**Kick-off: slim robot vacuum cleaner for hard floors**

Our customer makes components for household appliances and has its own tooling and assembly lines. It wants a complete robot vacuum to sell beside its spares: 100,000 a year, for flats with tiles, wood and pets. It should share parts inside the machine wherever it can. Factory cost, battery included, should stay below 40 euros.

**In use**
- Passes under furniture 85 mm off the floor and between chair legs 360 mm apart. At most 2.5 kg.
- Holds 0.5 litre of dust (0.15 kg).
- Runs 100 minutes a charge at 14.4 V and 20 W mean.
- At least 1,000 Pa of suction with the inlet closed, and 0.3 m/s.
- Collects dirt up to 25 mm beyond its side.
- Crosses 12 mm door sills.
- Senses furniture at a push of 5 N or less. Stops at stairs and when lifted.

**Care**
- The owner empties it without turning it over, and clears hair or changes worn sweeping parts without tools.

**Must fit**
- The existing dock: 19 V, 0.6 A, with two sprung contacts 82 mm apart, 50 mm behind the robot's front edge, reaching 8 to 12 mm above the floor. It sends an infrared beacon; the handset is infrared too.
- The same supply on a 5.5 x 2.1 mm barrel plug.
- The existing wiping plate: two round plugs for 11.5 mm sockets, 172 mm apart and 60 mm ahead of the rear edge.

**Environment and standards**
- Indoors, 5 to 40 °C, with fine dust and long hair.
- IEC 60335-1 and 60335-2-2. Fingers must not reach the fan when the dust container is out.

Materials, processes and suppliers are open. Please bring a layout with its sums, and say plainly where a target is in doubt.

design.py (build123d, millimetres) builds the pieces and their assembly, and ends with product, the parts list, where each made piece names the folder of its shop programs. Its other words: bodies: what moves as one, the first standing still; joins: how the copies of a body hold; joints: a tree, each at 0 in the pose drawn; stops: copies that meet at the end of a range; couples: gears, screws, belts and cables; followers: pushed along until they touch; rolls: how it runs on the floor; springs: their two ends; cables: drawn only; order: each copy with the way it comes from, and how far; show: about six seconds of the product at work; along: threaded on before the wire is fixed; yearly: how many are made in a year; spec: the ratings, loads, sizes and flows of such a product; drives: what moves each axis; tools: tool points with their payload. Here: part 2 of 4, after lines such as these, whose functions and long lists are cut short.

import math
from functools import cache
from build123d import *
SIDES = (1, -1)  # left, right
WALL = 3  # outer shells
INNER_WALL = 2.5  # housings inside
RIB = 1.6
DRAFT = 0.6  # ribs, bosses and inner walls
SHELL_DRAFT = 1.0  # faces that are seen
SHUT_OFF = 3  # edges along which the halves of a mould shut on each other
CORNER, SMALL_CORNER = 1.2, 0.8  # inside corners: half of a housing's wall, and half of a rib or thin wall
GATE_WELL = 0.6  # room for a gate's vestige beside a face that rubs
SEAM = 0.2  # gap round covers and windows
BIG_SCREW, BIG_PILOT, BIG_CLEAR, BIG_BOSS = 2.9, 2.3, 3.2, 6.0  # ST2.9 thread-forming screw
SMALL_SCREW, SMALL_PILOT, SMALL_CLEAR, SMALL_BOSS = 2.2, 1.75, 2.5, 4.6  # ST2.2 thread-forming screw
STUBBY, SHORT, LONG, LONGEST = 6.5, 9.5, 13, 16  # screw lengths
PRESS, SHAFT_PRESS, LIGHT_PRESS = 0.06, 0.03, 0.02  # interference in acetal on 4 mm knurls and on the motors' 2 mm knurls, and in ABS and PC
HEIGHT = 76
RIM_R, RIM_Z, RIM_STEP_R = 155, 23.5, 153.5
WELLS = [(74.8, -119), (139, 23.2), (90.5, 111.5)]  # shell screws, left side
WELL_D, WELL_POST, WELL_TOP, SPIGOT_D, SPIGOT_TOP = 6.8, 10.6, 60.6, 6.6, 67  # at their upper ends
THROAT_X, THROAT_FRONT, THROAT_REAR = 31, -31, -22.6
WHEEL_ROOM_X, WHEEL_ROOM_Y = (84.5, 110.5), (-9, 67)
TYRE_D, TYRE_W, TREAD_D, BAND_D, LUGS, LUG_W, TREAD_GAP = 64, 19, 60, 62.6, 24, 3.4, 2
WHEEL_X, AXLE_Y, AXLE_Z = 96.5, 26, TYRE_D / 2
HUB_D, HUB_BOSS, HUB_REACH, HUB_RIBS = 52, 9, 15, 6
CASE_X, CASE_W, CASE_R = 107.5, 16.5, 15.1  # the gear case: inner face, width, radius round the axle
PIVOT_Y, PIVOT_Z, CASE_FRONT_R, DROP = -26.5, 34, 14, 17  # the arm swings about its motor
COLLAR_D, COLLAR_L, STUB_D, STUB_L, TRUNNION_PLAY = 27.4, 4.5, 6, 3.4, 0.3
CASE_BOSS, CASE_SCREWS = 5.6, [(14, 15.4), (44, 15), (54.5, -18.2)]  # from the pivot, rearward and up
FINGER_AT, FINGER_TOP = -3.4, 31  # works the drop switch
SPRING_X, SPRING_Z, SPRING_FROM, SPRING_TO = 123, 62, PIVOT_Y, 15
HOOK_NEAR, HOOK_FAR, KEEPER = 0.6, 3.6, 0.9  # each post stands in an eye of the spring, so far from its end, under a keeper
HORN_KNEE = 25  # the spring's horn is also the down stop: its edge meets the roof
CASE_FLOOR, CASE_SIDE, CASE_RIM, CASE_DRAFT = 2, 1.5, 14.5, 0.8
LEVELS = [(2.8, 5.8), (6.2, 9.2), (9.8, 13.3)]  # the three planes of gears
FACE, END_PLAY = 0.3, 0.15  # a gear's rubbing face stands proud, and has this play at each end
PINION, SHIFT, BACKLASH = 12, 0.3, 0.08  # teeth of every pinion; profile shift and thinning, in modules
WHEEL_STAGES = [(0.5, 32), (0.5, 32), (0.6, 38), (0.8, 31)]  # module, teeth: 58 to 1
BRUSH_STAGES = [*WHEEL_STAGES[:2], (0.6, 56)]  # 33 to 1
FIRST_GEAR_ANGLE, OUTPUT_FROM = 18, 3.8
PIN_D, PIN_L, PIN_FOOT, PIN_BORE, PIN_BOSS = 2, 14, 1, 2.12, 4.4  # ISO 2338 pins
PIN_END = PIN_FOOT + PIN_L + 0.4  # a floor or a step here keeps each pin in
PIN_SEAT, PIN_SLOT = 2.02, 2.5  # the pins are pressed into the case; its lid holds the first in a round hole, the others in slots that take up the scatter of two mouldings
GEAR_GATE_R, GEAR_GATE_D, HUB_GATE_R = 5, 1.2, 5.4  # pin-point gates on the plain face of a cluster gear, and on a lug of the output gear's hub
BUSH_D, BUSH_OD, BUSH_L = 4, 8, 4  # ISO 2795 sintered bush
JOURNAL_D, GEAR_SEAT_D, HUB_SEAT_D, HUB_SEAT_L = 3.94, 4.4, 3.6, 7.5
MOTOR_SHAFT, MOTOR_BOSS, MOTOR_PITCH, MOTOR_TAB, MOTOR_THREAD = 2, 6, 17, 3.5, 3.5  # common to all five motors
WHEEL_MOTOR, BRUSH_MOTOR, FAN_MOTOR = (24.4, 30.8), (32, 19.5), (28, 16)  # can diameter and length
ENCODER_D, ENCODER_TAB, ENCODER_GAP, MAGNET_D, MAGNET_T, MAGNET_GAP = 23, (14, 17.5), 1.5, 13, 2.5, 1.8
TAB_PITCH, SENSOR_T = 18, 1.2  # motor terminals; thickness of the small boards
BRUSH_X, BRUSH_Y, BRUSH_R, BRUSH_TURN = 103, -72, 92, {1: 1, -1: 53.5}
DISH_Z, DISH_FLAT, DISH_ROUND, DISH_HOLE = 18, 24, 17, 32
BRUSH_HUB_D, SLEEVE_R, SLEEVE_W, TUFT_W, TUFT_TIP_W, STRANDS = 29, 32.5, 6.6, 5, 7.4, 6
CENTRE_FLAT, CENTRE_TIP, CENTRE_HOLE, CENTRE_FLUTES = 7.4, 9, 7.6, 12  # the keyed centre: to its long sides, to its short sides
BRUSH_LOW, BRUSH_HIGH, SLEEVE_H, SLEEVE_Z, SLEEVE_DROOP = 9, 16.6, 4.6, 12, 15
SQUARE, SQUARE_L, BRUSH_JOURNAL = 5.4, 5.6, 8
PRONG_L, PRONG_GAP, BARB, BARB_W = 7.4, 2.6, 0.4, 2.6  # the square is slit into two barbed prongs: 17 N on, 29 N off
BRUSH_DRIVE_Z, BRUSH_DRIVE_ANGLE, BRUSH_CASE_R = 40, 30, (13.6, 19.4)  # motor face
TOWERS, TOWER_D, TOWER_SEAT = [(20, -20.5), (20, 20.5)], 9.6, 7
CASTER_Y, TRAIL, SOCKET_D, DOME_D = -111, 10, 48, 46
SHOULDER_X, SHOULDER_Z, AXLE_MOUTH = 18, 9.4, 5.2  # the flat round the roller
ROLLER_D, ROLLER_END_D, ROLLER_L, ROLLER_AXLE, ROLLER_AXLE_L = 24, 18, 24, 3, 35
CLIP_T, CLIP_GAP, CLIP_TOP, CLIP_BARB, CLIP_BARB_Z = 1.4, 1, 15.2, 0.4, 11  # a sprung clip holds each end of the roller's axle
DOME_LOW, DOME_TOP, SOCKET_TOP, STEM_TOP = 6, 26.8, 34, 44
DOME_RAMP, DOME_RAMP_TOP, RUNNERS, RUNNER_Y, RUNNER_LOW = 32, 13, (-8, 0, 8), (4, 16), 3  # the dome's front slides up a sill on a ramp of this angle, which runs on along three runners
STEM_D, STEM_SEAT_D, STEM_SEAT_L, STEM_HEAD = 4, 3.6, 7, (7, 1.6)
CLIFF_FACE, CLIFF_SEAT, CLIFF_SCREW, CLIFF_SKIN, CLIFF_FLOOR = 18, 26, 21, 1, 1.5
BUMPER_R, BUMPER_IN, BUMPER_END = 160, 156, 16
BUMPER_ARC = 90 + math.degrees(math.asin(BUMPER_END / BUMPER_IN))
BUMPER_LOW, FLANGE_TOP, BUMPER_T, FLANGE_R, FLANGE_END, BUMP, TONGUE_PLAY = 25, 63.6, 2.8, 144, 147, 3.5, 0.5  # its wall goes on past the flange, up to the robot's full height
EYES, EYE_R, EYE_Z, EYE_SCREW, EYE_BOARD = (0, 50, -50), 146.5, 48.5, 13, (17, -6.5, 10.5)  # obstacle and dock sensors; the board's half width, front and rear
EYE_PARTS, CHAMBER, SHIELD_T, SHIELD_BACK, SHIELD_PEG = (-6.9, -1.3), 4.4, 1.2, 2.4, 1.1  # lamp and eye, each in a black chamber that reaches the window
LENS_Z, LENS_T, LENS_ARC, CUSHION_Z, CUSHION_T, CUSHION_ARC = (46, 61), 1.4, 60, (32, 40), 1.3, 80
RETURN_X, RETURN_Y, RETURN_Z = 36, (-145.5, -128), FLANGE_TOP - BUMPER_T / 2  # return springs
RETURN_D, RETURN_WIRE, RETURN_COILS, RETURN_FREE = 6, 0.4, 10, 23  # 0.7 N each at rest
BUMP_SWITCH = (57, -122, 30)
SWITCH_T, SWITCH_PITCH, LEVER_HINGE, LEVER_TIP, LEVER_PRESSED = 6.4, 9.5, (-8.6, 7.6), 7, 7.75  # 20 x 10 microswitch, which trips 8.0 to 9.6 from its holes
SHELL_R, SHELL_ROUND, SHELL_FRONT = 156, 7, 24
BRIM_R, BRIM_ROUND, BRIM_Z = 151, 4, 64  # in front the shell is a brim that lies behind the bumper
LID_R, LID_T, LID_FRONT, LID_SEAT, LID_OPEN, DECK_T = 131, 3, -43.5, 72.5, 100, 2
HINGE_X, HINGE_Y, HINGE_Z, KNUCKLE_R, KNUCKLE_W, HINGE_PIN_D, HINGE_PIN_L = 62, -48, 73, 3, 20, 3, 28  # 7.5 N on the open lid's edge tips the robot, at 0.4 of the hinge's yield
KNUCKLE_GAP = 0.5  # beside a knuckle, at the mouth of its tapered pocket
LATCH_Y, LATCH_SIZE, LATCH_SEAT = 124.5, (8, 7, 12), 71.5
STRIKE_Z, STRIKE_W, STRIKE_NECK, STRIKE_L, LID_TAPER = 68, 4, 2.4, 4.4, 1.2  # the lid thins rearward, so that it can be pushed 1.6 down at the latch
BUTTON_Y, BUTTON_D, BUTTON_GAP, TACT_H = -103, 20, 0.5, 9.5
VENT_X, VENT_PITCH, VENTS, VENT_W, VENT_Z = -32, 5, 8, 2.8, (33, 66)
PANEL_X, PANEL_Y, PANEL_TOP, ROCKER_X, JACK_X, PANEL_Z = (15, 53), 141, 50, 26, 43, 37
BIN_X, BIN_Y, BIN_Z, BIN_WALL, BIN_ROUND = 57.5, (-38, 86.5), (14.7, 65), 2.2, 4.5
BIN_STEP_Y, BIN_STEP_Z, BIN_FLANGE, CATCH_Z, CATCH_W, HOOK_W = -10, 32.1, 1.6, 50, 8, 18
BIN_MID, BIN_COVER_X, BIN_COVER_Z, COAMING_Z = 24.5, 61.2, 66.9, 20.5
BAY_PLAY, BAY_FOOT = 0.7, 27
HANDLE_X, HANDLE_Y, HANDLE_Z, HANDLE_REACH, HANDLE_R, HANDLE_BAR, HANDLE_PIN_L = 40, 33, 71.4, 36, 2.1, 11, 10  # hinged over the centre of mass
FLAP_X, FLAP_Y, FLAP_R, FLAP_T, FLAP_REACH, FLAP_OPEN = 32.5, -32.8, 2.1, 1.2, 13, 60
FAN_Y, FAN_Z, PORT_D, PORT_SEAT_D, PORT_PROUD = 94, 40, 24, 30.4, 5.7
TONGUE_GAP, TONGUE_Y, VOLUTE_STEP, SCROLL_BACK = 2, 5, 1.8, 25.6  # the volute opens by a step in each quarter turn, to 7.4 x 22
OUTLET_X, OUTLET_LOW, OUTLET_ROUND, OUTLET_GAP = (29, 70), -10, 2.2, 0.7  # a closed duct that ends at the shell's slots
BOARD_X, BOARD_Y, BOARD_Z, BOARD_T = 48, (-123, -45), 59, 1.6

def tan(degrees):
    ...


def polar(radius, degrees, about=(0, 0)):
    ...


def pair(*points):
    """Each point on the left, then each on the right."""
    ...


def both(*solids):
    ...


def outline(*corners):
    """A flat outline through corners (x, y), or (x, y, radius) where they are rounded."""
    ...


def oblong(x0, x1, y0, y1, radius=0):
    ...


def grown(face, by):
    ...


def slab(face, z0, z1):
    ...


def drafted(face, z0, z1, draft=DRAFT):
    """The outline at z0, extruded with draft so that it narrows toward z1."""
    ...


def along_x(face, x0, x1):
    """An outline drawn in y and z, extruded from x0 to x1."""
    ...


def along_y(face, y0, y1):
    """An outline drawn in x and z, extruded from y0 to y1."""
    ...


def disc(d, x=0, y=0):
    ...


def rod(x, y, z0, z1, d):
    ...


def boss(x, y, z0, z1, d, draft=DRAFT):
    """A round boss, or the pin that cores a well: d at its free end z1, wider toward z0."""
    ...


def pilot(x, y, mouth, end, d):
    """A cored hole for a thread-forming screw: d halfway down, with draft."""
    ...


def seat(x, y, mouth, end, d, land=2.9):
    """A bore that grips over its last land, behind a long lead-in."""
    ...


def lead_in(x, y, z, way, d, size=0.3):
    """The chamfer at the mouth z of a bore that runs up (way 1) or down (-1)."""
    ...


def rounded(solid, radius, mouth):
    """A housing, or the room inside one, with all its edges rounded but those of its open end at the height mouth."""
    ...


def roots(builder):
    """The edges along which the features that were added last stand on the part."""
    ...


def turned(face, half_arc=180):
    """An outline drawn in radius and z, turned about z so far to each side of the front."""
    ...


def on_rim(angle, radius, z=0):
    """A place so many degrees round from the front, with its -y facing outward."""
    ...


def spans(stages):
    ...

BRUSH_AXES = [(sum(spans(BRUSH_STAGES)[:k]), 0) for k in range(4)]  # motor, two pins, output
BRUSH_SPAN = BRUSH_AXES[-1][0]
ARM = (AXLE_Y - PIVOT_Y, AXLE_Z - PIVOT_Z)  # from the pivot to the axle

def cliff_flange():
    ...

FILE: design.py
def make_cliff_board():
    with BuildPart() as board:
        add(slab(cliff_flange(), 0, SENSOR_T))
        with Locations(*pair((CLIFF_SCREW, 0))):
            Hole(SMALL_CLEAR / 2)
    return board.part


# Gears

def gear_outline(module, count, shift):
    """Involute teeth of 20 degrees, one of them on the x axis."""
    pitch = module * count / 2
    base, root, tip = pitch * math.cos(math.radians(20)), pitch - module * (1.25 - shift), pitch + module * min(1 + shift, 1.2)
    involute = lambda angle: math.tan(angle) - angle
    half = lambda r: math.degrees((math.pi / 2 + 2 * shift * tan(20) - BACKLASH) / count + involute(math.radians(20)) - involute(math.acos(min(base / r, 1))))
    foot = max(base, root)
    flank = [foot, foot + 0.4 * (tip - foot), tip]
    at = lambda r, way, turn=0: polar(r, turn + way * half(r))
    with BuildLine() as tooth:
        for way in (-1, 1):
            ThreePointArc(*[at(r, way) for r in flank])
            if foot > root:
                Line(at(root, way), at(foot, way))
        Line(at(tip, -1), at(tip, 1))
        Line(at(root, 1), at(root, -1, 360 / count))
    return Face(Wire([edge.rotate(Axis.Z, 360 * k / count) for k in range(count) for edge in tooth.edges()]))


def wheel_teeth(stage, z0, z1):
    return slab(gear_outline(*stage, -SHIFT), z0, z1)


def pinion_teeth(stage, z0, z1):
    return slab(gear_outline(stage[0], PINION, SHIFT), z0, z1)


def meshed(axes, stages, output=0):
    """How far each shaft of a train is turned so that its pinion's teeth stand in the gaps of the next wheel."""
    turns = [output]
    for (x0, y0), (x1, y1), (module, teeth) in reversed(list(zip(axes, axes[1:], stages))):
        line = math.degrees(math.atan2(y1 - y0, x1 - x0))
        turns.insert(0, (line - (180 - (line + 180 - turns[0]) * teeth) / PINION) % (360 / PINION))
    return turns


def wheel_axes():
    a, b, c, d = spans(WHEEL_STAGES)
    first, third = polar(a, FIRST_GEAR_ANGLE), polar(math.hypot(*ARM) - d, math.degrees(math.atan2(ARM[1], ARM[0])))
    gap, line = math.dist(first, third), math.atan2(third[1] - first[1], third[0] - first[0])
    return [(0, 0), first, polar(b, math.degrees(line - math.acos((b * b + gap * gap - c * c) / (2 * b * gap))), first), third, ARM]


WHEEL_AXES = wheel_axes()  # motor, three pins, axle
WHEEL_TURNS = meshed(WHEEL_AXES, WHEEL_STAGES)
BRUSH_TURNS = {side: meshed(BRUSH_AXES, BRUSH_STAGES, 90 - side * (90 - BRUSH_DRIVE_ANGLE) - BRUSH_TURN[side]) for side in SIDES}
GEAR_ENDS = [(LEVELS[0][0] - FACE, LEVELS[1][1] + FACE), (LEVELS[1][0] - FACE, LEVELS[2][1] + FACE), (OUTPUT_FROM - FACE, LEVELS[2][1] + FACE)]
BUSHES = (CASE_FLOOR - BUSH_L, CASE_RIM - BUSH_L)
HUB_FACE = WHEEL_X - TYRE_W / 2 - CASE_X  # the wheel's inboard face, from the motor's face


def make_pinion():
    z0, z1 = LEVELS[0][0] - FACE, LEVELS[0][1] + 0.2
    with BuildPart() as pinion:
        add(pinion_teeth(WHEEL_STAGES[0], z0, z1))
        add([rod(0, 0, z0, z1, MOTOR_SHAFT - SHAFT_PRESS), lead_in(0, 0, z0, 1, MOTOR_SHAFT - SHAFT_PRESS)], mode=Mode.SUBTRACT)
    return pinion.part


def gear_gate(k):
    """Heights of the hub's end on a cluster gear's plain side, and of the floor of the well that its gate lies in."""
    return (GEAR_ENDS[k][0], LEVELS[k][0] + FACE) if k < 2 else (GEAR_ENDS[k][1], LEVELS[k][1] - FACE)


def cluster_gear(k):
    """The wheel of one stage and the pinion of the next, on a pin."""
    (z0, z1), (low, high), (hub_end, gate) = LEVELS[k], GEAR_ENDS[k], gear_gate(k)
    with BuildPart() as gear:
        add(wheel_teeth(WHEEL_STAGES[k], z0, z1))
        add(pinion_teeth(WHEEL_STAGES[k + 1], *((z1, high) if k < 2 else (low, z0))))
        add(rod(0, 0, low, high, PIN_BOSS - 0.4))
        add([rod(0, 0, low, high, PIN_BORE), lead_in(0, 0, low, 1, PIN_BORE), boss(GEAR_GATE_R, 0, hub_end, gate, 2 * GEAR_GATE_D, 20)], mode=Mode.SUBTRACT)
    return gear.part


def make_first_gear():
    return cluster_gear(0)


def make_second_gear():
    return cluster_gear(1)


def make_third_gear():
    return cluster_gear(2)


def make_output_gear():
    z0, z1 = OUTPUT_FROM, LEVELS[1][1]
    low, high, bore = CASE_FLOOR + END_PLAY, BUSHES[1] - END_PLAY, GEAR_SEAT_D - PRESS
    with BuildPart() as gear:
        add(wheel_teeth(WHEEL_STAGES[3], z0, z1))
        add([rod(0, 0, z0, z0 + 1.6, 18), rod(0, 0, z1 - 1.6, z1, 18)], mode=Mode.SUBTRACT)
        add([boss(0, 0, (z0 + z1) / 2, z, 8.6) for z in (low, high)])
        add(drafted(oblong(0, HUB_GATE_R + GEAR_GATE_D, -GEAR_GATE_D, GEAR_GATE_D, 1), (z0 + z1) / 2, low))  # carries the gate, outside the bush
        add([rod(0, 0, low, high, bore), lead_in(0, 0, low, 1, bore)], mode=Mode.SUBTRACT)
    return gear.part


BRUSH_NECK = BRUSH_DRIVE_Z - BRUSH_HIGH  # the brush is pushed up to this shoulder


def make_brush_gear():
    """The last wheel of a brush drive, in one piece with the shaft and its slit square."""
    (z0, z1), top = LEVELS[2], LEVELS[1][0]
    half, catch, tip = SQUARE / 2, BRUSH_NECK + SQUARE_L + 0.05, BRUSH_NECK + PRONG_L
    with BuildPart() as gear:
        add(wheel_teeth(BRUSH_STAGES[2], z0, z1))
        add(rod(0, 0, z0, z0 + 1.5, 28), mode=Mode.SUBTRACT)
        add([boss(0, 0, z1, top, BRUSH_JOURNAL - 1), rod(0, 0, z1, CASE_RIM - END_PLAY, BRUSH_JOURNAL + 3), boss(0, 0, z1, BRUSH_NECK, BRUSH_JOURNAL - 0.2)])
        add(drafted(oblong(-half, half, -half, half, 0.6), BRUSH_NECK, tip))
        chamfer(gear.faces().sort_by(Axis.Z)[-1].edges(), 0.3)
        add(both(along_y(outline((half - 0.5, catch - 0.5), (half + BARB, catch + BARB), (half + BARB, catch + BARB + 0.2), (half - 0.5, tip - 0.1)), -BARB_W / 2, BARB_W / 2)))
        add(drafted(oblong(-PRONG_GAP / 2, PRONG_GAP / 2, -SQUARE, SQUARE), tip, BRUSH_NECK), mode=Mode.SUBTRACT)
        add([rod(0, 0, top, PIN_END, PIN_BORE), rod(0, 0, PIN_END, PIN_END + 1.2, 1.3), boss(0, 0, BRUSH_NECK, PIN_END + 1.2, 2.1), lead_in(0, 0, top, 1, PIN_BORE)], mode=Mode.SUBTRACT)
    return gear.part


def axle_profile():
    """Radius and height along the axle: knurled seat for the wheel, journal, knurled seat for the gear, journal."""
    shoulder, hub, run, gear = HUB_FACE + HUB_REACH, HUB_SEAT_D / 2, JOURNAL_D / 2, GEAR_SEAT_D / 2
    tip, end, z0, z1 = shoulder - HUB_SEAT_L, CASE_RIM - 0.4, CASE_FLOOR + 0.5, BUSHES[1] - 0.5
    return [(0, tip), (hub - 0.3, tip), (hub, tip + 0.5), (hub, shoulder - 0.2), (run, shoulder + 0.1), (run, z0), (gear, z0 + 0.4), (gear, z1 - 0.4), (run, z1), (run, end - 0.3), (run - 0.3, end), (0, end)]


def make_axle():
    with BuildPart() as axle:
        with BuildSketch(Plane.XZ):
            Polygon(*axle_profile(), align=None)
        revolve(axis=Axis.Z)
    return axle.part


# Gear cases; z runs from the motor's face through the case

def case_outline(r0, r1, far, by=0):
    """Two circles and their tangents: r0 about the motor, r1 about the output."""
    line, lean = math.degrees(math.atan2(far[1], far[0])), math.degrees(math.asin((r1 - r0) / math.hypot(*far)))
    near_ends, far_ends = ([polar(r + by, line + way * (90 + lean), at) for way in (1, -1)] for r, at in ((r0, (0, 0)), (r1, far)))
    with BuildSketch() as sketch:
        with BuildLine():
            ThreePointArc(near_ends[0], polar(r0 + by, line + 180), near_ends[1])
            ThreePointArc(far_ends[0], polar(r1 + by, line, far), far_ends[1])
            Line(near_ends[0], far_ends[0])
            Line(near_ends[1], far_ends[1])
        make_face()
    return sketch.face()


def arm_outline(by=0):
    return case_outline(CASE_FRONT_R, CASE_R, ARM, by)


def drive_outline(by=0):
    return case_outline(*BRUSH_CASE_R, BRUSH_AXES[-1], by)


MOTOR_SCREWS = [(0, -MOTOR_PITCH / 2), (0, MOTOR_PITCH / 2)]
DRIVE_SCREWS = [(-BRUSH_CASE_R[0] - 1, 0), (BRUSH_SPAN + BRUSH_CASE_R[1] + 1, 0)]


def gear_case(shape, screws, pins):
    """The cup that carries a motor and its pins; pins: where each stands, and the height of its gear's lower end."""
    with BuildPart() as case:
        add(drafted(shape(), CASE_RIM, 0, CASE_DRAFT))
        add([boss(x, y, CASE_RIM, 0, CASE_BOSS - 2 * CASE_RIM * tan(DRAFT)) for x, y in screws])
        fillet(case.edges(Select.NEW).filter_by(lambda edge: edge.bounding_box().size.Z > 1), CASE_SIDE / 2)
        add(rounded(drafted(shape(-CASE_SIDE), CASE_RIM, CASE_FLOOR), CASE_SIDE / 2, CASE_RIM), mode=Mode.SUBTRACT)
        add([boss(x, y, 1, z - END_PLAY, PIN_BOSS) for (x, y), z in pins])
        add([*[rod(x, y, PIN_FOOT, z, PIN_D - LIGHT_PRESS) for (x, y), z in pins], *[pilot(x, y, CASE_RIM, CASE_W - SHORT - 0.8, SMALL_PILOT) for x, y in screws],
             *[boss(x, y, 0, CASE_W - SHORT - 2, 2.2) for x, y in screws], rod(0, 0, 0, CASE_FLOOR, MOTOR_BOSS + 0.1), *[rod(x, y, 0, CASE_FLOOR, 3.2) for x, y in MOTOR_SCREWS]], mode=Mode.SUBTRACT)
        add([lead_in(x, y, z - END_PLAY, -1, PIN_D - LIGHT_PRESS, 0.2) for (x, y), z in pins] + [lead_in(0, 0, 0, 1, MOTOR_BOSS + 0.1)], mode=Mode.SUBTRACT)
    return case.part


def pin_slot(at, toward, mouth):
    """A blind slot with a lead-in for the end of a pin; it points toward the pin that locates the lid."""
    with BuildSketch() as plan:
        with Locations(at):
            SlotOverall(PIN_SLOT, PIN_SEAT, rotation=math.degrees(math.atan2(toward[1] - at[1], toward[0] - at[0])))
    slot = plan.face()
    return drafted(slot, PIN_END, mouth, -DRAFT).fuse(drafted(grown(slot, 0.3), mouth - 0.1, mouth + 0.3, 45))


def gear_lid(shape, screws, pins):
    """The plate that closes a gear case, with a lip that locates it and keeps the grease in; pins: place, and the height of the gear's upper end."""
    (first, first_end), *others = pins
    with BuildPart() as lid:
        add([slab(shape(), CASE_RIM, CASE_W), *[rod(x, y, CASE_RIM, CASE_W, CASE_BOSS) for x, y in screws]])
        add(slab(shape(-CASE_SIDE - 0.1), CASE_RIM - 0.9, CASE_RIM).cut(slab(shape(-CASE_SIDE - 1.2), 0, CASE_W)))
        add([boss(x, y, CASE_RIM + 1, z + END_PLAY, PIN_BOSS) for (x, y), z in pins])
        add([boss(*first, first_end, PIN_END, PIN_SEAT), *[rod(x, y, CASE_RIM, CASE_W, SMALL_CLEAR) for x, y in screws]], mode=Mode.SUBTRACT)
        add([lead_in(*first, first_end + END_PLAY, 1, PIN_SEAT + 0.02, 0.2), *[pin_slot(at, first, z + END_PLAY) for at, z in others]], mode=Mode.SUBTRACT)
    return lid.part

@cache
def make_left_gear_case():
    with BuildPart() as case:
        add(gear_case(arm_outline, CASE_SCREWS, [(at, low) for at, (low, high) in zip(WHEEL_AXES[1:], GEAR_ENDS)]))
        add(boss(0, 0, 0, -COLLAR_L, COLLAR_D - 0.2, SHELL_DRAFT).cut(rounded(boss(0, 0, -COLLAR_L, 0, WHEEL_MOTOR[0] + 0.4, SHELL_DRAFT), CASE_SIDE / 2, -COLLAR_L)))  # inner trunnion
        add(drafted(oblong(FINGER_AT - 2.2, FINGER_AT, CASE_FRONT_R - 1.9, FINGER_TOP, 0.6), CASE_RIM, 0))
        fillet(case.edges(Select.NEW).filter_by(lambda edge: edge.length > CASE_RIM / 2 and math.hypot(*tuple(edge.center())[:2]) > CASE_FRONT_R - 1), CASE_SIDE / 2)
        add(boss(*ARM, 0.5, BUSHES[0] - 1.2, BUSH_OD + 3.6))
        add([seat(*ARM, CASE_FLOOR, BUSHES[0], BUSH_OD - 0.04), rod(*ARM, -CASE_W, 0, BUSH_D + 0.8)], mode=Mode.SUBTRACT)
        add(rod(*ARM, CASE_FLOOR - GATE_WELL, CASE_FLOOR, 2 * HUB_GATE_R + 3 * GEAR_GATE_D), mode=Mode.SUBTRACT)  # clears the output gear's gate
    return case.part


@cache
def make_left_gear_lid():
    eye, near, far = SPRING_Z - PIVOT_Z, HOOK_NEAR, HOOK_FAR
    with BuildPart() as lid:
        add(gear_lid(arm_outline, CASE_SCREWS, [(at, high) for at, (low, high) in zip(WHEEL_AXES[1:], GEAR_ENDS)]))
        horn = outline((-5, 12), (far + (HORN_KNEE - 12) * tan(DROP), 12), (far, HORN_KNEE), (far, eye + 3, 0.8), (near - KEEPER, eye + 3, 0.8), (near - KEEPER, eye + 1.4), (near, eye + 0.6), (near, eye - 0.7), (-2, eye - 2.2))  # the spring hooks here
        add([slab(horn, CASE_RIM, CASE_W), boss(0, 0, CASE_W, CASE_W + STUB_L, STUB_D - 0.06), boss(*ARM, CASE_RIM + 0.5, BUSHES[1], BUSH_OD + 2.2)])
        chamfer(lid.faces().sort_by(Axis.Z)[-1].edges(), 0.3)
        add([seat(*ARM, BUSHES[1], CASE_RIM, BUSH_OD - 0.04), boss(0, 0, CASE_RIM, CASE_W + STUB_L - 1.5, 2.6)], mode=Mode.SUBTRACT)
    return lid.part


def make_right_gear_case():
    with BuildPart() as case:
        add(mirror(make_left_gear_case(), about=Plane.XY, mode=Mode.PRIVATE))
    return case.part


def make_right_gear_lid():
    with BuildPart() as lid:
        add(mirror(make_left_gear_lid(), about=Plane.XY, mode=Mode.PRIVATE))
    return lid.part


def make_brush_case():
    with BuildPart() as case:
        add(gear_case(drive_outline, DRIVE_SCREWS, [*zip(BRUSH_AXES[1:], [GEAR_ENDS[0][0], GEAR_ENDS[1][0], LEVELS[1][0]])]))
        add([boss(x, y, CASE_RIM, TOWER_SEAT - INNER_WALL, TOWER_D) for x, y in TOWERS])  # they sit over two posts of the chassis
        add([boss(x, y, CASE_RIM, TOWER_SEAT, BIG_BOSS + 0.3) for x, y in TOWERS], mode=Mode.SUBTRACT)
        add([rod(x, y, 0, TOWER_SEAT, BIG_CLEAR) for x, y in TOWERS], mode=Mode.SUBTRACT)
    return case.part


BRUSH_BEARING = BRUSH_DRIVE_Z - DISH_Z  # the lid's bearing and dust collar end level with the dish


def make_brush_lid():
    x, y = BRUSH_AXES[-1]
    with BuildPart() as lid:
        add(gear_lid(drive_outline, DRIVE_SCREWS, [(at, high) for at, (low, high) in zip(BRUSH_AXES[1:3], GEAR_ENDS)]))
        add(boss(x, y, CASE_W, BRUSH_BEARING, DISH_HOLE - 0.8).cut(boss(x, y, BRUSH_BEARING, CASE_W, DISH_HOLE - 3.6)))
        add(boss(x, y, CASE_W, BRUSH_BEARING, BRUSH_JOURNAL + 4.4))
        add([boss(x, y, CASE_RIM, BRUSH_BEARING, BRUSH_JOURNAL + 0.05), lead_in(x, y, CASE_RIM, 1, BRUSH_JOURNAL + 0.2)], mode=Mode.SUBTRACT)
    return lid.part


def make_felt_washer():  # keeps hair out of the brush's bearing
    with BuildPart() as washer:
        with BuildSketch():
            Circle(7.5)
            Circle(BRUSH_JOURNAL / 2, mode=Mode.SUBTRACT)
        extrude(amount=1.5)
    return washer.part


# Wheels; z runs outboard from the middle of the tread

def hub_rim():
    """The hub's outside, with the notched ridge that keys the tyre."""
    with BuildPart() as rim:
        add([boss(0, 0, 0, z, HUB_D, SHELL_DRAFT) for z in (-TYRE_W / 2, TYRE_W / 2)])
        ridge = outline((0, -1.4), (HUB_D / 2 + 1, -1.2), (HUB_D / 2 + 1.3, 0), (HUB_D / 2 + 1, 1.2), (0, 1.4))
        add(turned(ridge).cut(*[Solid.make_cone(2, 2.3, 2, Plane((*polar(HUB_D / 2 + 2.6, 30 + 60 * k), 0), z_dir=(0, 0, way))) for k in range(6) for way in (1, -1)]))
    return rim.part


def make_wheel_hub():  # ribbed on the side toward the gear case
    face, bore = -TYRE_W / 2, HUB_SEAT_D - LIGHT_PRESS
    end = face + HUB_REACH - HUB_SEAT_L
    with BuildPart() as hub:
        add(hub_rim())
        add(boss(0, 0, -face, face + INNER_WALL, HUB_D - 2 * INNER_WALL, SHELL_DRAFT).rotate(Axis.Z, 180 / HUB_RIBS), mode=Mode.SUBTRACT)
        add(boss(0, 0, face + 1, face + HUB_REACH, HUB_BOSS).rotate(Axis.Z, 180 / HUB_RIBS))
        with PolarLocations(0, HUB_RIBS):
            add(drafted(oblong(2, HUB_D / 2 - 1, -0.75, 0.75), face + 1, face + HUB_REACH - 3))
        fillet(hub.edges(Select.NEW).filter_by(lambda edge: edge.bounding_box().size.Z > 1), CORNER)
        fillet(hub.edges().filter_by_position(Axis.Z, face + INNER_WALL - 0.01, face + INNER_WALL + 0.01), SMALL_CORNER)
        add([rod(0, 0, end, face + HUB_REACH, bore), boss(0, 0, end, face + INNER_WALL, bore - 0.2), lead_in(0, 0, face + HUB_REACH, -1, bore, 0.4)], mode=Mode.SUBTRACT)
    return hub.part


def lug_row():
    step, top = 360 / LUGS, math.degrees(LUG_W / TYRE_D)
    with BuildSketch() as row:
        with BuildLine():
            for a in (step * k for k in range(LUGS)):
                ThreePointArc(*[polar(TYRE_D / 2, a + t) for t in (-top, 0, top)])
                ThreePointArc(polar(TYRE_D / 2, a + top), polar(TREAD_D / 2 + 0.2, a + step / 2), polar(TYRE_D / 2, a + step - top))
        make_face()
    return row.face()


def make_tyre():
    with BuildPart() as tyre:
        Cylinder(BAND_D / 2, TREAD_GAP)
        add(drafted(lug_row(), TREAD_GAP / 2, TYRE_W / 2))
        add(drafted(lug_row(), -TREAD_GAP / 2, -TYRE_W / 2), rotation=(0, 0, 180 / LUGS))
        add(hub_rim(), mode=Mode.SUBTRACT)
    return tyre.part


def make_encoder_board():  # soldered on the motor's terminals
    with BuildPart() as board:
        with BuildSketch():
            Circle(ENCODER_D / 2)
            Rectangle(*ENCODER_TAB, align=(Align.CENTER, Align.MIN))
            Circle(2, mode=Mode.SUBTRACT)
            with Locations(*pair((TAB_PITCH / 2, 0))):
                Circle(1.1, mode=Mode.SUBTRACT)
        extrude(amount=SENSOR_T)
    return board.part


# Side brushes; z is the height above the floor, and the first arm lies along x

def centre_outline(by=0):
    with BuildSketch() as sketch:
        RegularPolygon(CENTRE_FLAT + by, 3, major_radius=False, rotation=60)
        RegularPolygon(CENTRE_TIP + by, 3, major_radius=False, mode=Mode.INTERSECT)
        fillet(sketch.vertices(), 2)
    return sketch.face()


def centre_blank():
    """The brush centre's outside: a flange at mid height holds it in the soft hub."""
    with BuildPart() as blank:
        add([drafted(centre_outline(), SLEEVE_Z + 2, z) for z in (BRUSH_LOW, BRUSH_HIGH)])
        add(slab(centre_outline(1), SLEEVE_Z + 1.4, SLEEVE_Z + 2.6))
    return blank.part


def make_brush_centre():
    socket, shoulder = SQUARE / 2 + 0.05, BRUSH_HIGH - SQUARE_L
    with BuildPart() as centre:
        add(centre_blank())
        add([drafted(oblong(-socket, socket, -socket, socket, 0.6), BRUSH_HIGH, shoulder), boss(0, 0, BRUSH_LOW, shoulder, CENTRE_HOLE)], mode=Mode.SUBTRACT)  # the barbs catch in the recess
        add([boss(*polar(r, a + 120 * k), BRUSH_HIGH, shoulder + 1, d) for r, a, d in ((6.1, 60, 3), (5.2, 0, 1.9)) for k in range(3)], mode=Mode.SUBTRACT)
        with PolarLocations(0, CENTRE_FLUTES, start_angle=180 / CENTRE_FLUTES):
            add(along_x(outline((-0.5, BRUSH_LOW), (0.5, BRUSH_LOW), (0, BRUSH_LOW + 0.35)), CENTRE_HOLE / 2 + 0.8, CENTRE_FLAT - 0.4), mode=Mode.SUBTRACT)
    return centre.part


def sleeve_height(r):
    return SLEEVE_Z - (r - 12) * tan(SLEEVE_DROOP)


@cache
def make_tuft():
    root, free, half = SLEEVE_R - 12, SLEEVE_R + 2, 1.2
    strand, step = TUFT_W / STRANDS, TUFT_TIP_W / STRANDS
    with BuildPart() as tuft:
        with BuildSketch(Plane.XZ):
            with BuildLine():
                for up, tip in ((half, 2.2), (-half, 0.05)):
                    Line((root, sleeve_height(root) + up), (free, sleeve_height(free) + up))
                    Bezier((free, sleeve_height(free) + up), (free + 16, sleeve_height(free + 16) + up), (BRUSH_R - 25, tip), (BRUSH_R, tip))
                Line((root, sleeve_height(root) + half), (root, sleeve_height(root) - half))
                Line((BRUSH_R, 2.2), (BRUSH_R, 0.05))
            make_face()
        extrude(amount=TUFT_TIP_W, both=True)
        plan = [(root, -TUFT_W / 2), (free, -TUFT_W / 2)]
        for k in range(STRANDS):
            tip_y, split = -TUFT_TIP_W / 2 + k * step, 0.25 + 0.15 * (k % 3)
            plan += [(BRUSH_R - k % 2, tip_y), (BRUSH_R - k % 2, tip_y + strand + 0.1)]
            plan += [(free + split * (BRUSH_R - free), (k + 1 - STRANDS / 2) * (strand + split * (step - strand)))] * (k < STRANDS - 1)
        add(slab(outline(*plan, (free, TUFT_W / 2), (root, TUFT_W / 2)), -1, BRUSH_HIGH), mode=Mode.INTERSECT)
    return tuft.part


def make_brush_hub():
    r, half = BRUSH_HUB_D / 2, SLEEVE_W / 2
    side = outline(*[(x, sleeve_height(x) + up) for x, up in ((11, -SLEEVE_H / 2), (SLEEVE_R, -SLEEVE_H / 2), (SLEEVE_R, SLEEVE_H / 2), (11, SLEEVE_H / 2))])
    plan = outline((11, -half - 2), (r + 3, -half, 12), (SLEEVE_R, -half), (SLEEVE_R, half), (r + 3, half, 12), (11, half + 2))
    with BuildPart() as hub:
        add(turned(outline((0, BRUSH_LOW), (r - 0.1, BRUSH_LOW, 2), (r, sleeve_height(r)), (r - 0.3, BRUSH_HIGH, 1), (0, BRUSH_HIGH))))
        with PolarLocations(0, 3):
            add(along_y(side, -SLEEVE_W, SLEEVE_W) & slab(plan, 0, BRUSH_HIGH))
        with PolarLocations(0, 3):
            add(make_tuft(), mode=Mode.SUBTRACT)
        add(centre_blank(), mode=Mode.SUBTRACT)
    return hub.part


# Caster; z is the height above the floor, and the roller lies ahead of the stem

def roller_pocket(by=0):
    x, rear = ROLLER_L / 2 + 0.8 + by, ROLLER_D / 2 + 0.8 + by - TRAIL
    with BuildSketch() as sketch:
        with BuildLine():
            ThreePointArc((-x, rear - 3), (0, rear), (x, rear - 3))
            Polyline((x, rear - 3), (x, -DOME_D), (-x, -DOME_D), (-x, rear - 3))
        make_face()
    return drafted(sketch.face(), DOME_LOW - 1, ROLLER_D + 1 + by)


def dome_shoulder(by=0):
    """What is cut away under the flat beside and behind the roller."""
    x, rear = SHOULDER_X + by, ROLLER_D / 2 + 1.6 + by - TRAIL
    with BuildSketch() as sketch:
        with BuildLine():
            ThreePointArc((-x, rear - 6), (0, rear), (x, rear - 6))
            Polyline((x, rear - 6), (x, -DOME_D), (-x, -DOME_D), (-x, rear - 6))
        make_face()
        fillet(sketch.vertices().group_by(Axis.Y)[-1], 4 + by)
    return drafted(sketch.face(), DOME_LOW - 1, SHOULDER_Z + by, SHELL_DRAFT)


def dome_shape(wall=0):
    r = DOME_D / 2 - wall
    with BuildSketch() as section:
        with BuildLine():
            TangentArc((0, DOME_LOW + wall), (r - 4, DOME_LOW + wall + 3), tangent=(1, 0))
            RadiusArc((r - 4, DOME_LOW + wall + 3), (r - 0.2, DOME_LOW + 10), -11)
            Polyline((r - 0.2, DOME_LOW + 10), (r, DOME_TOP), (0, DOME_TOP), (0, DOME_LOW + wall))
        make_face()
    return turned(section.face())


def dome_ramp(up=0):
    """All that lies under the ramp at the dome's front, or under a copy of it that lies higher."""
    y, z, far = DOME_D / 2 - 1, DOME_RAMP_TOP + up, DOME_D / 2
    rise = far * tan(DOME_RAMP)
    return along_x(outline((y - far, z - rise), (y + far, z - rise), (y + far, z + rise)), -DOME_D, DOME_D)


def axle_slot():
    """The seat of the roller's axle, open below."""
    z, r = ROLLER_D / 2, ROLLER_AXLE / 2
    with BuildSketch() as slot:
        with Locations((-TRAIL, z)):
            Circle(r)
        mouth = [(AXLE_MOUTH / 2, SHOULDER_Z - 0.1), (r + 0.05, z - 1), (r, z)]
        Polygon(*[(y - TRAIL, h) for y, h in mouth], *[(-y - TRAIL, h) for y, h in reversed(mouth)], align=None)
    return along_x(slot.face(), -ROLLER_AXLE_L / 2 - 0.2, ROLLER_AXLE_L / 2 + 0.2)


CLIP_X = ROLLER_L / 2 + 0.8 + RIB - (CLIP_TOP - DOME_LOW + 1) * tan(DRAFT)  # a clip hangs in the pocket's wall, flush with its outer face
CLIP_FACE, CLIP_LEAN = ROLLER_AXLE / 2 - TRAIL, (CLIP_TOP - CLIP_BARB_Z) * tan(SHUT_OFF)  # it lies behind the axle, and its face leans as a shut-off
CLIP_BACK = CLIP_FACE + CLIP_LEAN + CLIP_T


def clip_room():
    """The gap that frees a clip from the dome."""
    return drafted(oblong(ROLLER_L / 2, CLIP_X + CLIP_GAP, CLIP_FACE, CLIP_BACK + CLIP_GAP), CLIP_TOP, SHOULDER_Z - 1, -SHUT_OFF)


def clip_window():
    """Over a barb the wall is open, for the core that forms it."""
    return drafted(oblong(ROLLER_L / 2 + 0.4, CLIP_X + CLIP_GAP + CLIP_LEAN, CLIP_FACE - CLIP_GAP, CLIP_FACE), CLIP_BARB_Z, DOME_TOP, -SHUT_OFF)


def axle_clip():
    """Its barb closes under the axle, which a hand pushes in and pulls out."""
    crest, z = CLIP_FACE - CLIP_BARB, CLIP_BARB_Z
    barb = [(CLIP_FACE + CLIP_BARB * tan(SHUT_OFF), z + CLIP_BARB), (crest, z), (crest, z - 0.2), (CLIP_BACK - 0.9, SHOULDER_Z)]
    side = outline((CLIP_FACE + CLIP_LEAN, CLIP_TOP), *barb, (CLIP_BACK, SHOULDER_Z), (CLIP_BACK, CLIP_TOP))
    return along_x(side, ROLLER_L / 2, CLIP_X) & drafted(oblong(0, CLIP_X, -DOME_D, CLIP_BACK), CLIP_TOP, SHOULDER_Z - 1)


def make_caster_dome():
    bore = STEM_SEAT_D - PRESS
    with BuildPart() as dome:
        add(dome_shape())
        add([drafted(oblong(x - RIB / 2, x + RIB / 2, *RUNNER_Y), DOME_LOW + 5, RUNNER_LOW) for x in RUNNERS])
        add(dome_ramp(), mode=Mode.SUBTRACT)
        hollow = dome_shape(RIB) & drafted(oblong(-DOME_D, DOME_D, -TRAIL - 3.2, DOME_D), DOME_TOP, 0)
        add(hollow.cut(dome_ramp(RIB / math.cos(math.radians(DOME_RAMP))), roller_pocket(RIB), dome_shoulder(RIB), drafted(oblong(-DOME_D, DOME_D, -DOME_D, -TRAIL + 3.2), 0, ROLLER_D / 2 + 3.2)), mode=Mode.SUBTRACT)
        add(boss(0, 0, ROLLER_D + 1.5, SOCKET_TOP, 8))
        fillet(roots(dome).filter_by(GeomType.CIRCLE).sort_by(SortBy.LENGTH)[-1], SMALL_CORNER)
        add([axle_slot(), *both(clip_room(), clip_window())], mode=Mode.SUBTRACT)
        add(both(axle_clip()))
        fillet([dome.edges().sort_by_distance(root)[0] for root in pair((CLIP_X - RIB / 2, CLIP_BACK, CLIP_TOP))], SMALL_CORNER / 2)
        add([rounded(roller_pocket(), SMALL_CORNER, DOME_LOW - 1), dome_shoulder(), rod(0, 0, SOCKET_TOP - STEM_SEAT_L - 0.5, SOCKET_TOP, bore)], mode=Mode.SUBTRACT)
        add(lead_in(0, 0, SOCKET_TOP, -1, bore, 0.4), mode=Mode.SUBTRACT)
    return dome.part


def make_caster_roller():
    end, hub = ROLLER_L / 2, ROLLER_AXLE / 2 + 1.8
    with BuildPart() as roller:
        with BuildSketch(Plane.XZ):
            with BuildLine():  # cored from both ends
                ThreePointArc((ROLLER_END_D / 2, -end), (ROLLER_D / 2, 0), (ROLLER_END_D / 2, end))
                for way in (1, -1):
                    Polyline([(r, way * z) for r, z in ((ROLLER_END_D / 2, end), (ROLLER_END_D / 2 - 0.9, end), (ROLLER_END_D / 2 - 1.05, 1), (hub + 0.15, 1), (hub, end + 0.4),
                                                        (ROLLER_AXLE / 2 + 0.4, end + 0.4), (ROLLER_AXLE / 2 + 0.17, end + 0.1), (ROLLER_AXLE / 2 + 0.1, 7), (ROLLER_AXLE / 2 + 0.1, 0))])
            make_face()
        revolve(axis=Axis.Z)
    return roller.part


def stem_profile():
    grip, run, (head, high) = STEM_SEAT_D / 2, STEM_D / 2, STEM_HEAD
    tip, neck = SOCKET_TOP - STEM_SEAT_L, STEM_TOP + 0.3
    return [(0, tip), (grip - 0.3, tip), (grip, tip + 0.5), (grip, SOCKET_TOP - 0.2), (run, SOCKET_TOP + 0.1), (run, neck - 0.2), (run + 0.2, neck), (head / 2, neck), (head / 2, neck + high - 0.4), (head / 2 - 0.4, neck + high), (0, neck + high)]


def make_caster_stem():
    with BuildPart() as stem:
        with BuildSketch(Plane.XZ):
            Polygon(*stem_profile(), align=None)
        revolve(axis=Axis.Z)
    return stem.part


# Bumper

def bumper_radius(z, out=0):
    """Radius of the bumper wall's inside at z, or of a face further out."""
    return BUMPER_IN + out - (z - BUMPER_LOW) * tan(SHELL_DRAFT)


def bumper_windows(y0=-BUMPER_R - 10):
    """The three openings behind the infrared window, drawn out toward the front."""
    z0, z1 = EYE_Z - 1, EYE_Z + 9.5
    openings = [oblong(*[BUMPER_IN * math.sin(math.radians(angle + a)) for a in (-6, 6)], z0, z1, 2) for angle in EYES]
    return [drafted(face, -y0, BUMPER_R / 2).moved(Plane.XZ.location) for face in openings]


EYE_POSTS = [tuple((on_rim(a, EYE_R, EYE_Z) * Pos(x, 0)).position) for a in EYES for x in (-EYE_SCREW, EYE_SCREW)]


def ahead_of(y, z):
    """All that lies ahead of a plane across the robot, which passes y at the height z and leans forward as a mould's shut-off."""
    far = BUMPER_R + 40
    return along_x(outline((-far, 0), *[(y + (z - at) * tan(SHUT_OFF), at) for at in (0, HEIGHT + 1)], (-far, HEIGHT + 1)), -far, far)


def bumper_plan():
    """What is kept of the ring, seen from above: its ends lean forward for draft."""
    return ahead_of(BUMPER_END, BUMPER_LOW)


def make_bumper():
    under, (wx, wy) = FLANGE_TOP - BUMPER_T, WELLS[0]
    with BuildPart() as bumper:
        foot = [(bumper_radius(BUMPER_LOW + 1.2), BUMPER_LOW + 1.2), (BUMPER_IN + 1.2, BUMPER_LOW), (BUMPER_R - 0.5, BUMPER_LOW), (BUMPER_R, BUMPER_LOW + 0.6), (BUMPER_R - 0.1, BUMPER_LOW + 4)]  # chamfered to ride over the rim
        upstand = [(bumper_radius(BUMPER_LOW + 6, BUMPER_T), BUMPER_LOW + 6), (bumper_radius(HEIGHT, BUMPER_T), HEIGHT, 1.2), (bumper_radius(FLANGE_TOP) + 0.25, HEIGHT, 0.5), (bumper_radius(FLANGE_TOP), FLANGE_TOP, CORNER)]
        add(turned(outline(*foot, *upstand, (FLANGE_R, FLANGE_TOP), (FLANGE_R, under), (bumper_radius(under) - 0.7, under), (bumper_radius(under - 0.7), under - 0.7)), BUMPER_ARC + 4))
        add(bumper_plan(), mode=Mode.INTERSECT)
        corner = drafted(oblong(BUMPER_R - 3.4, BUMPER_R + 5, BUMPER_END - 3.4, BUMPER_END + 5), 0, HEIGHT + 1, 0.01).cut(boss(BUMPER_R - 3.9, BUMPER_END - 3.4, 0, HEIGHT + 1, 5.8))
        add(both(corner.rotate(Axis((0, BUMPER_END, BUMPER_LOW), (1, 0, 0)), SHUT_OFF - SHELL_DRAFT)), mode=Mode.SUBTRACT)  # rounded ends
        add(both(slab(outline((FLANGE_R - 1, 0), (FLANGE_END, BUMPER_END - 6), (FLANGE_END, BUMPER_END + 1), (FLANGE_R - 3, BUMPER_END + 1)), under - 1, FLANGE_TOP + 1)), mode=Mode.SUBTRACT)  # room to yaw past the side posts

        # Tongues that slide on the front screw posts, and pegs for the return springs
        add(both(slab(outline((wx - 7.5, -133), (wx + 7.5, -124), (wx + 7.5, wy + 7.5, 7), (wx - 7.5, wy + 7.5, 7)), under, FLANGE_TOP)))
        r = SPIGOT_D / 2
        add(both(slab(oblong(wx - r - TONGUE_PLAY, wx + r + TONGUE_PLAY, wy - r - BUMP, wy + r, r - 0.1), under - 1, HEIGHT),
                 slab(oblong(RETURN_X - 6, RETURN_X + 6, RETURN_Y[0], RETURN_Y[1]), under - 1, HEIGHT)), mode=Mode.SUBTRACT)
        add(both(slab(outline((RETURN_X - 2.1, RETURN_Y[0] - 1), (RETURN_X + 2.1, RETURN_Y[0] - 1), (RETURN_X + 2.1, RETURN_Y[0] + 4, 1), (RETURN_X - 2.1, RETURN_Y[0] + 4, 1)), under, FLANGE_TOP)))

        # Ribs that press the two switches, and bosses for the sensor boards
        x, y, z = BUMP_SWITCH[0] + LEVER_TIP - 0.6, BUMP_SWITCH[1] - LEVER_PRESSED - BUMP, BUMP_SWITCH[2]
        add(both(drafted(oblong(x - 1.2, x + 1.2, -math.sqrt((BUMPER_IN + 1.4) ** 2 - x * x), y + (FLANGE_TOP - z - SWITCH_T / 2) * tan(DRAFT)), FLANGE_TOP - 0.5, z)))
        fillet(bumper.edges(Select.NEW).filter_by(lambda edge: edge.bounding_box().size.Z > WALL), SMALL_CORNER)
        add([boss(x, y, under + 1, z, SMALL_BOSS) for x, y, z in EYE_POSTS])
        fillet(roots(bumper), SMALL_CORNER / 2)
        add([pilot(x, y, z, z + SHORT, SMALL_PILOT) for x, y, z in EYE_POSTS], mode=Mode.SUBTRACT)
        add([w.cut(rod(0, 0, 0, HEIGHT, 2 * BUMPER_IN - 4)) for w in bumper_windows()], mode=Mode.SUBTRACT)
    return bumper.part


def band_plan(heights, half_arc):
    return ahead_of(-BUMPER_R * math.cos(math.radians(half_arc)), heights[0])


def bumper_band(heights, thick, half_arc):
    z0, z1 = heights
    with BuildPart() as band:
        add(turned(outline((bumper_radius(z0, BUMPER_T), z0), (bumper_radius(z0, BUMPER_T + thick), z0), (bumper_radius(z1, BUMPER_T + thick), z1 - 0.4), (bumper_radius(z1, BUMPER_T + thick - 0.3), z1), (bumper_radius(z1, BUMPER_T), z1)), half_arc + 2))
        add(band_plan(heights, half_arc), mode=Mode.INTERSECT)
    return band.part


def make_bumper_window():  # passes infrared
    return bumper_band(LENS_Z, LENS_T, LENS_ARC)


def make_bumper_cushion():
    return bumper_band(CUSHION_Z, CUSHION_T, CUSHION_ARC)


SHIELD_X = (EYE_PARTS[0] - CHAMBER / 2 - SHIELD_T, EYE_PARTS[1] + CHAMBER / 2 + SHIELD_T)
SHIELD_PEGS = [(x, SHIELD_BACK + SHIELD_T / 2) for x in (SHIELD_X[0] + SHIELD_T / 2, SHIELD_X[1] - SHIELD_T / 2)]


def make_obstacle_board():
    half, front, rear = EYE_BOARD
    with BuildPart() as board:
        with BuildSketch():
            add(oblong(-half, half, front, rear, 2))
            with Locations(*pair((EYE_SCREW, 0))):
                Circle(SMALL_CLEAR / 2, mode=Mode.SUBTRACT)
            with Locations(*SHIELD_PEGS):
                Circle(SHIELD_PEG / 2 + 0.05, mode=Mode.SUBTRACT)
        extrude(amount=SENSOR_T)
    return board.part


def shield_chambers():
    return [rounded(drafted(oblong(x - CHAMBER / 2, x + CHAMBER / 2, EYE_R - BUMPER_R - 1, SHIELD_BACK), 0, CHAMBER), SHIELD_T / 2, 0) for x in EYE_PARTS]


def make_obstacle_shield():
    """Black, on the board; its nose ends just behind the window, so that the eye doesn't see the lamp in it."""
    nose, top = bumper_radius(EYE_Z, BUMPER_T) - 0.3, CHAMBER + SHIELD_T
    with BuildPart() as shield:
        add(drafted(oblong(*SHIELD_X, EYE_R - BUMPER_R, SHIELD_BACK + SHIELD_T), 0, top))
        fillet(shield.edges().group_by(Axis.Z)[-1].sort_by(Axis.Y)[1:], 1.5 * SHIELD_T)
        add(drafted(disc(2 * nose, 0, EYE_R), 0, top, SHELL_DRAFT), mode=Mode.INTERSECT)
        add(shield_chambers(), mode=Mode.SUBTRACT)
        add([boss(x, y, 0, -SENSOR_T, SHIELD_PEG - 0.1, 2) for x, y in SHIELD_PEGS])
    return shield.part


# Top shell, lid and button

def shell_drum(r, round_top, wall=0):
    top = HEIGHT - wall
    return turned(outline((0, RIM_Z), (r - wall, RIM_Z), (r - wall - (top - RIM_Z) * tan(SHELL_DRAFT), top, round_top - wall), (0, top)))


def shell_body(wall=0):
    """A drum whose front is cut back to the brim, above the bumper's flange."""
    far, end = SHELL_R + 40, SHELL_FRONT + wall
    front = along_x(outline((-far, BRIM_Z), (end, BRIM_Z), (end + 0.2, HEIGHT + 1), (-far, HEIGHT + 1)), -far, far)
    return shell_drum(SHELL_R, SHELL_ROUND, wall).cut(front.cut(shell_drum(BRIM_R + (BRIM_Z - RIM_Z) * tan(SHELL_DRAFT), BRIM_ROUND, wall)))


def bumper_way():
    """The shell has no wall in front, under its brim."""
    far = SHELL_R + 40
    return along_x(outline((-far, 0), (SHELL_FRONT + BRIM_Z * tan(SHUT_OFF), 0), (SHELL_FRONT, BRIM_Z), (-far, BRIM_Z)), -far, far)


def shell_pilot():
    """Four fins that find a spigot before the button reaches its hole, and that keep the bumper's tongue down."""
    r = SPIGOT_D / 2 + 0.1
    side = outline((r - 1, HEIGHT - 2), (r + 2.3, HEIGHT - 2), (r + 2.1, BRIM_Z), (r + 1.1, BRIM_Z), (r, SPIGOT_TOP - 1.2), (r, SPIGOT_TOP), (r - 1, SPIGOT_TOP))
    fin = along_y(side, -RIB, RIB) & drafted(oblong(0, 2 * SPIGOT_D, -RIB / 2, RIB / 2), HEIGHT - 1, BRIM_Z - 1)
    return [fin.rotate(Axis.Z, 90 * k) for k in range(4)]


def lid_outline(by=0, front=0):
    with BuildSketch() as sketch:
        Circle(LID_R + by)
        with Locations((0, LID_FRONT - by - front)):
            Rectangle(3 * LID_R, 2 * LID_R, align=(Align.CENTER, Align.MIN), mode=Mode.INTERSECT)
        fillet(sketch.vertices().group_by(Axis.Y)[0], 12 + by)
    return sketch.face()


def bay(wall=0):
    by = BAY_PLAY + wall
    return drafted(oblong(-BIN_COVER_X - by, BIN_COVER_X + by, BIN_Y[0] - BIN_FLANGE - by, BIN_Y[1] + BIN_FLANGE + by, 5 + wall), LID_SEAT, BAY_FOOT)


HINGE_STOP = HINGE_Y + (KNUCKLE_R - (HEIGHT - HINGE_Z) * math.cos(math.radians(LID_OPEN))) / -math.sin(math.radians(LID_OPEN))  # the open lid leans on this edge


def hinge_pocket(wall=0):
    half = KNUCKLE_W / 2 + KNUCKLE_GAP + wall
    return drafted(oblong(HINGE_X - half, HINGE_X + half, HINGE_STOP - wall, LID_FRONT + 1.5 + wall), HEIGHT - wall / 2, HINGE_Z - KNUCKLE_R - 0.15 - wall, SHUT_OFF)


def hinge_housing():
    """The wall round a pocket, bevelled over the main board's sockets."""
    housing = hinge_pocket(INNER_WALL)
    return housing.chamfer(1.5, None, [housing.edges().group_by(Axis.Z)[0].sort_by(Axis.Y)[0]])


def hinge_slots():
    """Open downward on both sides of each pocket; the knuckle rides on the pocket's floor."""
    r, half = HINGE_PIN_D / 2 + 0.1, KNUCKLE_W / 2 + KNUCKLE_GAP
    return along_x(outline((HINGE_Y - r - 0.1, HINGE_Z - 7), (HINGE_Y + r + 0.1, HINGE_Z - 7), (HINGE_Y + r, HINGE_Z + r, r - 0.05), (HINGE_Y - r, HINGE_Z + r, r - 0.05)),
                   HINGE_X - HINGE_PIN_L * 1.6, HINGE_X + HINGE_PIN_L / 2 + 0.5).cut(drafted(oblong(HINGE_X - half, HINGE_X + half, HINGE_Y - 5, HINGE_Y + 5), HEIGHT, BRIM_Z, SHUT_OFF)).solids()


def rear_openings(y0, y1):
    """Exhaust slots, and the notch that frames the switch panel."""
    slots = [oblong(x - VENT_W / 2, x + VENT_W / 2, *VENT_Z, 1) for x in (VENT_X - k * VENT_PITCH for k in range(VENTS))]
    lean = (PANEL_TOP - RIM_Z - 2) * tan(SHUT_OFF)
    notch = outline((PANEL_X[0] + 1, RIM_Z - 1), (PANEL_X[1] - 1, RIM_Z - 1), (PANEL_X[1] - 1 - lean, PANEL_TOP - 3, 3), (PANEL_X[0] + 1 + lean, PANEL_TOP - 3, 3))
    return [along_y(face, y0, y1) for face in (*slots, notch)]


PORT_NOTCH = PORT_SEAT_D / 2 + 2


def port_notch(y0, y1):
    """The fan's port reaches the bin through the bay's rear wall."""
    top = FAN_Z + PORT_NOTCH
    foot = PORT_NOTCH + (top - BAY_FOOT + 1) * tan(SHUT_OFF)
    return along_y(outline((-foot, BAY_FOOT - 1), (foot, BAY_FOOT - 1), (PORT_NOTCH, top, 16), (-PORT_NOTCH, top, 16)), y0, y1)


def make_top_shell():
    under, deck, (lx, ly, lz) = HEIGHT - WALL, LID_SEAT - WALL, LATCH_SIZE
    near, far, back = OUTLET_X[0] - RIB - 1, OUTLET_X[1] + RIB + 1, FAN_Y + SCROLL_BACK + 0.6
    with BuildPart() as shell:
        add(shell_body())
        add([shell_body(WALL), bumper_way()], mode=Mode.SUBTRACT)
        add(slab(lid_outline(SEAM + 0.2 + INNER_WALL, 1), deck, under + 1))
        add(bay(INNER_WALL))
        fillet(roots(shell), CORNER)
        add([*both(hinge_housing()), *[boss(x, y, under + 1, SPIGOT_TOP, SPIGOT_D) for x, y in pair(*WELLS)]])
        with Locations(*pair(WELLS[0])):
            add(shell_pilot())
        add(both(drafted(oblong(RETURN_X - 0.9, RETURN_X + 0.9, RETURN_Y[1] - 7, RETURN_Y[1] - 1), under + 0.5, RETURN_Z + RETURN_D / 2 + 0.3)))  # keep the bumper's springs in their cradles
        with PolarLocations(0, 5, start_angle=216, angular_range=135):  # ribs under the front deck
            add(slab(oblong(LID_R - 15, BRIM_R - WALL + 0.5, -0.7, 0.7), under - 2.8, under + 0.5))
        add([slab(lid_outline(SEAM + 0.2, 1), LID_SEAT, HEIGHT), *both(hinge_pocket())], mode=Mode.SUBTRACT)
        add([*both(slab(oblong(WHEEL_ROOM_X[0] - 4, WHEEL_ROOM_X[1] + 4, AXLE_Y - 12, AXLE_Y + 18, 3), deck, LID_SEAT - DECK_T)),
             slab(outline((-far, FAN_Y - 1), (15, FAN_Y - 1), (15, back), (-near, back), (-near, LID_R + 5), (-far, LID_R + 5)), deck, LID_SEAT - DECK_T)], mode=Mode.SUBTRACT)  # thinner over wheel arches and fan
        add(both(slab(oblong(RETURN_X - RETURN_D / 2 - 1, RETURN_X + RETURN_D / 2 + 1, -SHELL_R, RETURN_Y[1] - 10), BRIM_Z, RETURN_Z + RETURN_D / 2 + 0.8)), mode=Mode.SUBTRACT)  # the springs pass under the brim
        add([bay(), port_notch(BIN_Y[1], BIN_Y[1] + 8),
             *both(*hinge_slots()), *rear_openings(SHELL_R - 25, SHELL_R + 5), rod(0, BUTTON_Y, under - 1, HEIGHT, BUTTON_D + 2 * BUTTON_GAP), *[pilot(x, y, SPIGOT_TOP, under + 1.2, BIG_PILOT) for x, y in pair(*WELLS)],
             slab(oblong(-lx / 2 - 1.4, lx / 2 + 1.4, LATCH_Y - ly / 2 - 1.4, LATCH_Y + ly / 2 + 1.4), LATCH_SEAT, HEIGHT)], mode=Mode.SUBTRACT)
        add(slab(oblong(-lx / 2 - 0.1, lx / 2 + 0.1, LATCH_Y - ly / 2 - 0.1, LATCH_Y + ly / 2 + 0.1), deck - 3, HEIGHT), mode=Mode.SUBTRACT)
        chamfer(shell.edges().filter_by(GeomType.CIRCLE).filter_by(lambda e: abs(e.radius - BUTTON_D / 2 - BUTTON_GAP) < 0.01), 0.7)
    return shell.part

def make_lid():
    under, head, neck = HEIGHT - LID_T, STRIKE_W / 2, STRIKE_NECK / 2
    strike = [(0.6, STRIKE_Z), (head, STRIKE_Z + 1.6), (neck, STRIKE_Z + 2), (neck, STRIKE_Z + 3.2), (head - 0.1, STRIKE_Z + 3.8), (head, HEIGHT - 1)]  # the latch's jaws close over its head
    with BuildSketch() as arm:
        with Locations((HINGE_Y, HINGE_Z)):
            Circle(KNUCKLE_R)
        Polygon((HINGE_Y, HEIGHT), (HINGE_Y, HINGE_Z - 2), (HINGE_Y + 2.5, HINGE_Z - 1.5), (LID_FRONT + 1, under), (LID_FRONT + 1, HEIGHT), align=None)
    with BuildPart() as lid:
        add(slab(lid_outline(), under, HEIGHT))
        chamfer(lid.faces().sort_by(Axis.Z)[-1].edges(), 0.4)
        add(along_x(outline((LID_FRONT + 2, under - 1), (LID_R + 1, under - 1), (LID_R + 1, under + LID_TAPER), (LID_FRONT + 2, under)), -2 * LID_R, 2 * LID_R), mode=Mode.SUBTRACT)
        add(both(along_x(arm.face(), HINGE_X - KNUCKLE_W / 2, HINGE_X + KNUCKLE_W / 2)))
        add(slab(oblong(-HANDLE_X - 6, HANDLE_X + 6, HANDLE_Y - HANDLE_REACH - 2, HANDLE_Y + HANDLE_REACH + 2, 4), under, under + 1.4), mode=Mode.SUBTRACT)  # clears the bin's handle
        add(both(drafted(oblong(BIN_X - 6, BIN_X - 6 + RIB, THROAT_FRONT, THROAT_REAR), under + 1, BIN_COVER_Z + BIN_WALL + 0.1)))  # hold the bin down on its inlet seal
        add(along_y(outline(*strike, *[(-x, z) for x, z in reversed(strike)]), 0, 2 * LATCH_Y) & drafted(oblong(-STRIKE_W, STRIKE_W, LATCH_Y - STRIKE_L / 2, LATCH_Y + STRIKE_L / 2), HEIGHT, 0))
        add([*both(along_x(disc(HINGE_PIN_D - LIGHT_PRESS, HINGE_Y, HINGE_Z), HINGE_X - KNUCKLE_W, HINGE_X + KNUCKLE_W)), Solid.make_cone(6, 8, 0.5, Plane((0, LATCH_Y - 12, HEIGHT - 0.5)))], mode=Mode.SUBTRACT)  # pin holes; press here
    return lid.part


TACT_TOP = BOARD_Z + BOARD_T + TACT_H


def make_button():
    flange = HEIGHT - WALL - 0.5
    with BuildPart() as button:
        add([boss(0, 0, flange, HEIGHT, BUTTON_D - 0.1), rod(0, 0, flange - 1.2, flange, BUTTON_D + 4)])
        chamfer(button.faces().sort_by(Axis.Z)[-1].edges(), 0.4)
        add(rod(0, 0, flange - 1.2, HEIGHT - RIB, BUTTON_D - 3.2), mode=Mode.SUBTRACT)
        add(boss(0, 0, HEIGHT - 1, TACT_TOP - 2.5, 6))
        add([rod(0, 0, TACT_TOP - 2.5, TACT_TOP, 3.5 - LIGHT_PRESS), rod(0, 0, TACT_TOP, HEIGHT - RIB - 0.4, 2.4), lead_in(0, 0, TACT_TOP - 2.5, 1, 3.5 - LIGHT_PRESS)], mode=Mode.SUBTRACT)  # sits on the switch's plunger; its flange keeps it in the shell
    return button.part


# Dust bin

def bin_outline(by=0):
    return oblong(-BIN_X - by, BIN_X + by, BIN_Y[0] - by, BIN_Y[1] + by, BIN_ROUND + by)


def bin_body(wall=0):
    step = along_x(outline((-80, 0), (BIN_STEP_Y + wall + 0.3, 0), (BIN_STEP_Y + wall - 0.3, BIN_STEP_Z + wall, 2 + wall), (-80, BIN_STEP_Z + wall)), -80, 80)  # it bridges the suction duct
    return drafted(bin_outline(-wall), BIN_Z[1], BIN_Z[0] + wall, SHELL_DRAFT).cut(step)


def bin_inside(z):
    """How far the bin's inner wall lies inside its outline, at height z."""
    return BIN_WALL + (BIN_Z[1] - z) * tan(SHELL_DRAFT)


FLAP_Z = BIN_STEP_Z + BIN_WALL + FLAP_R + 0.1
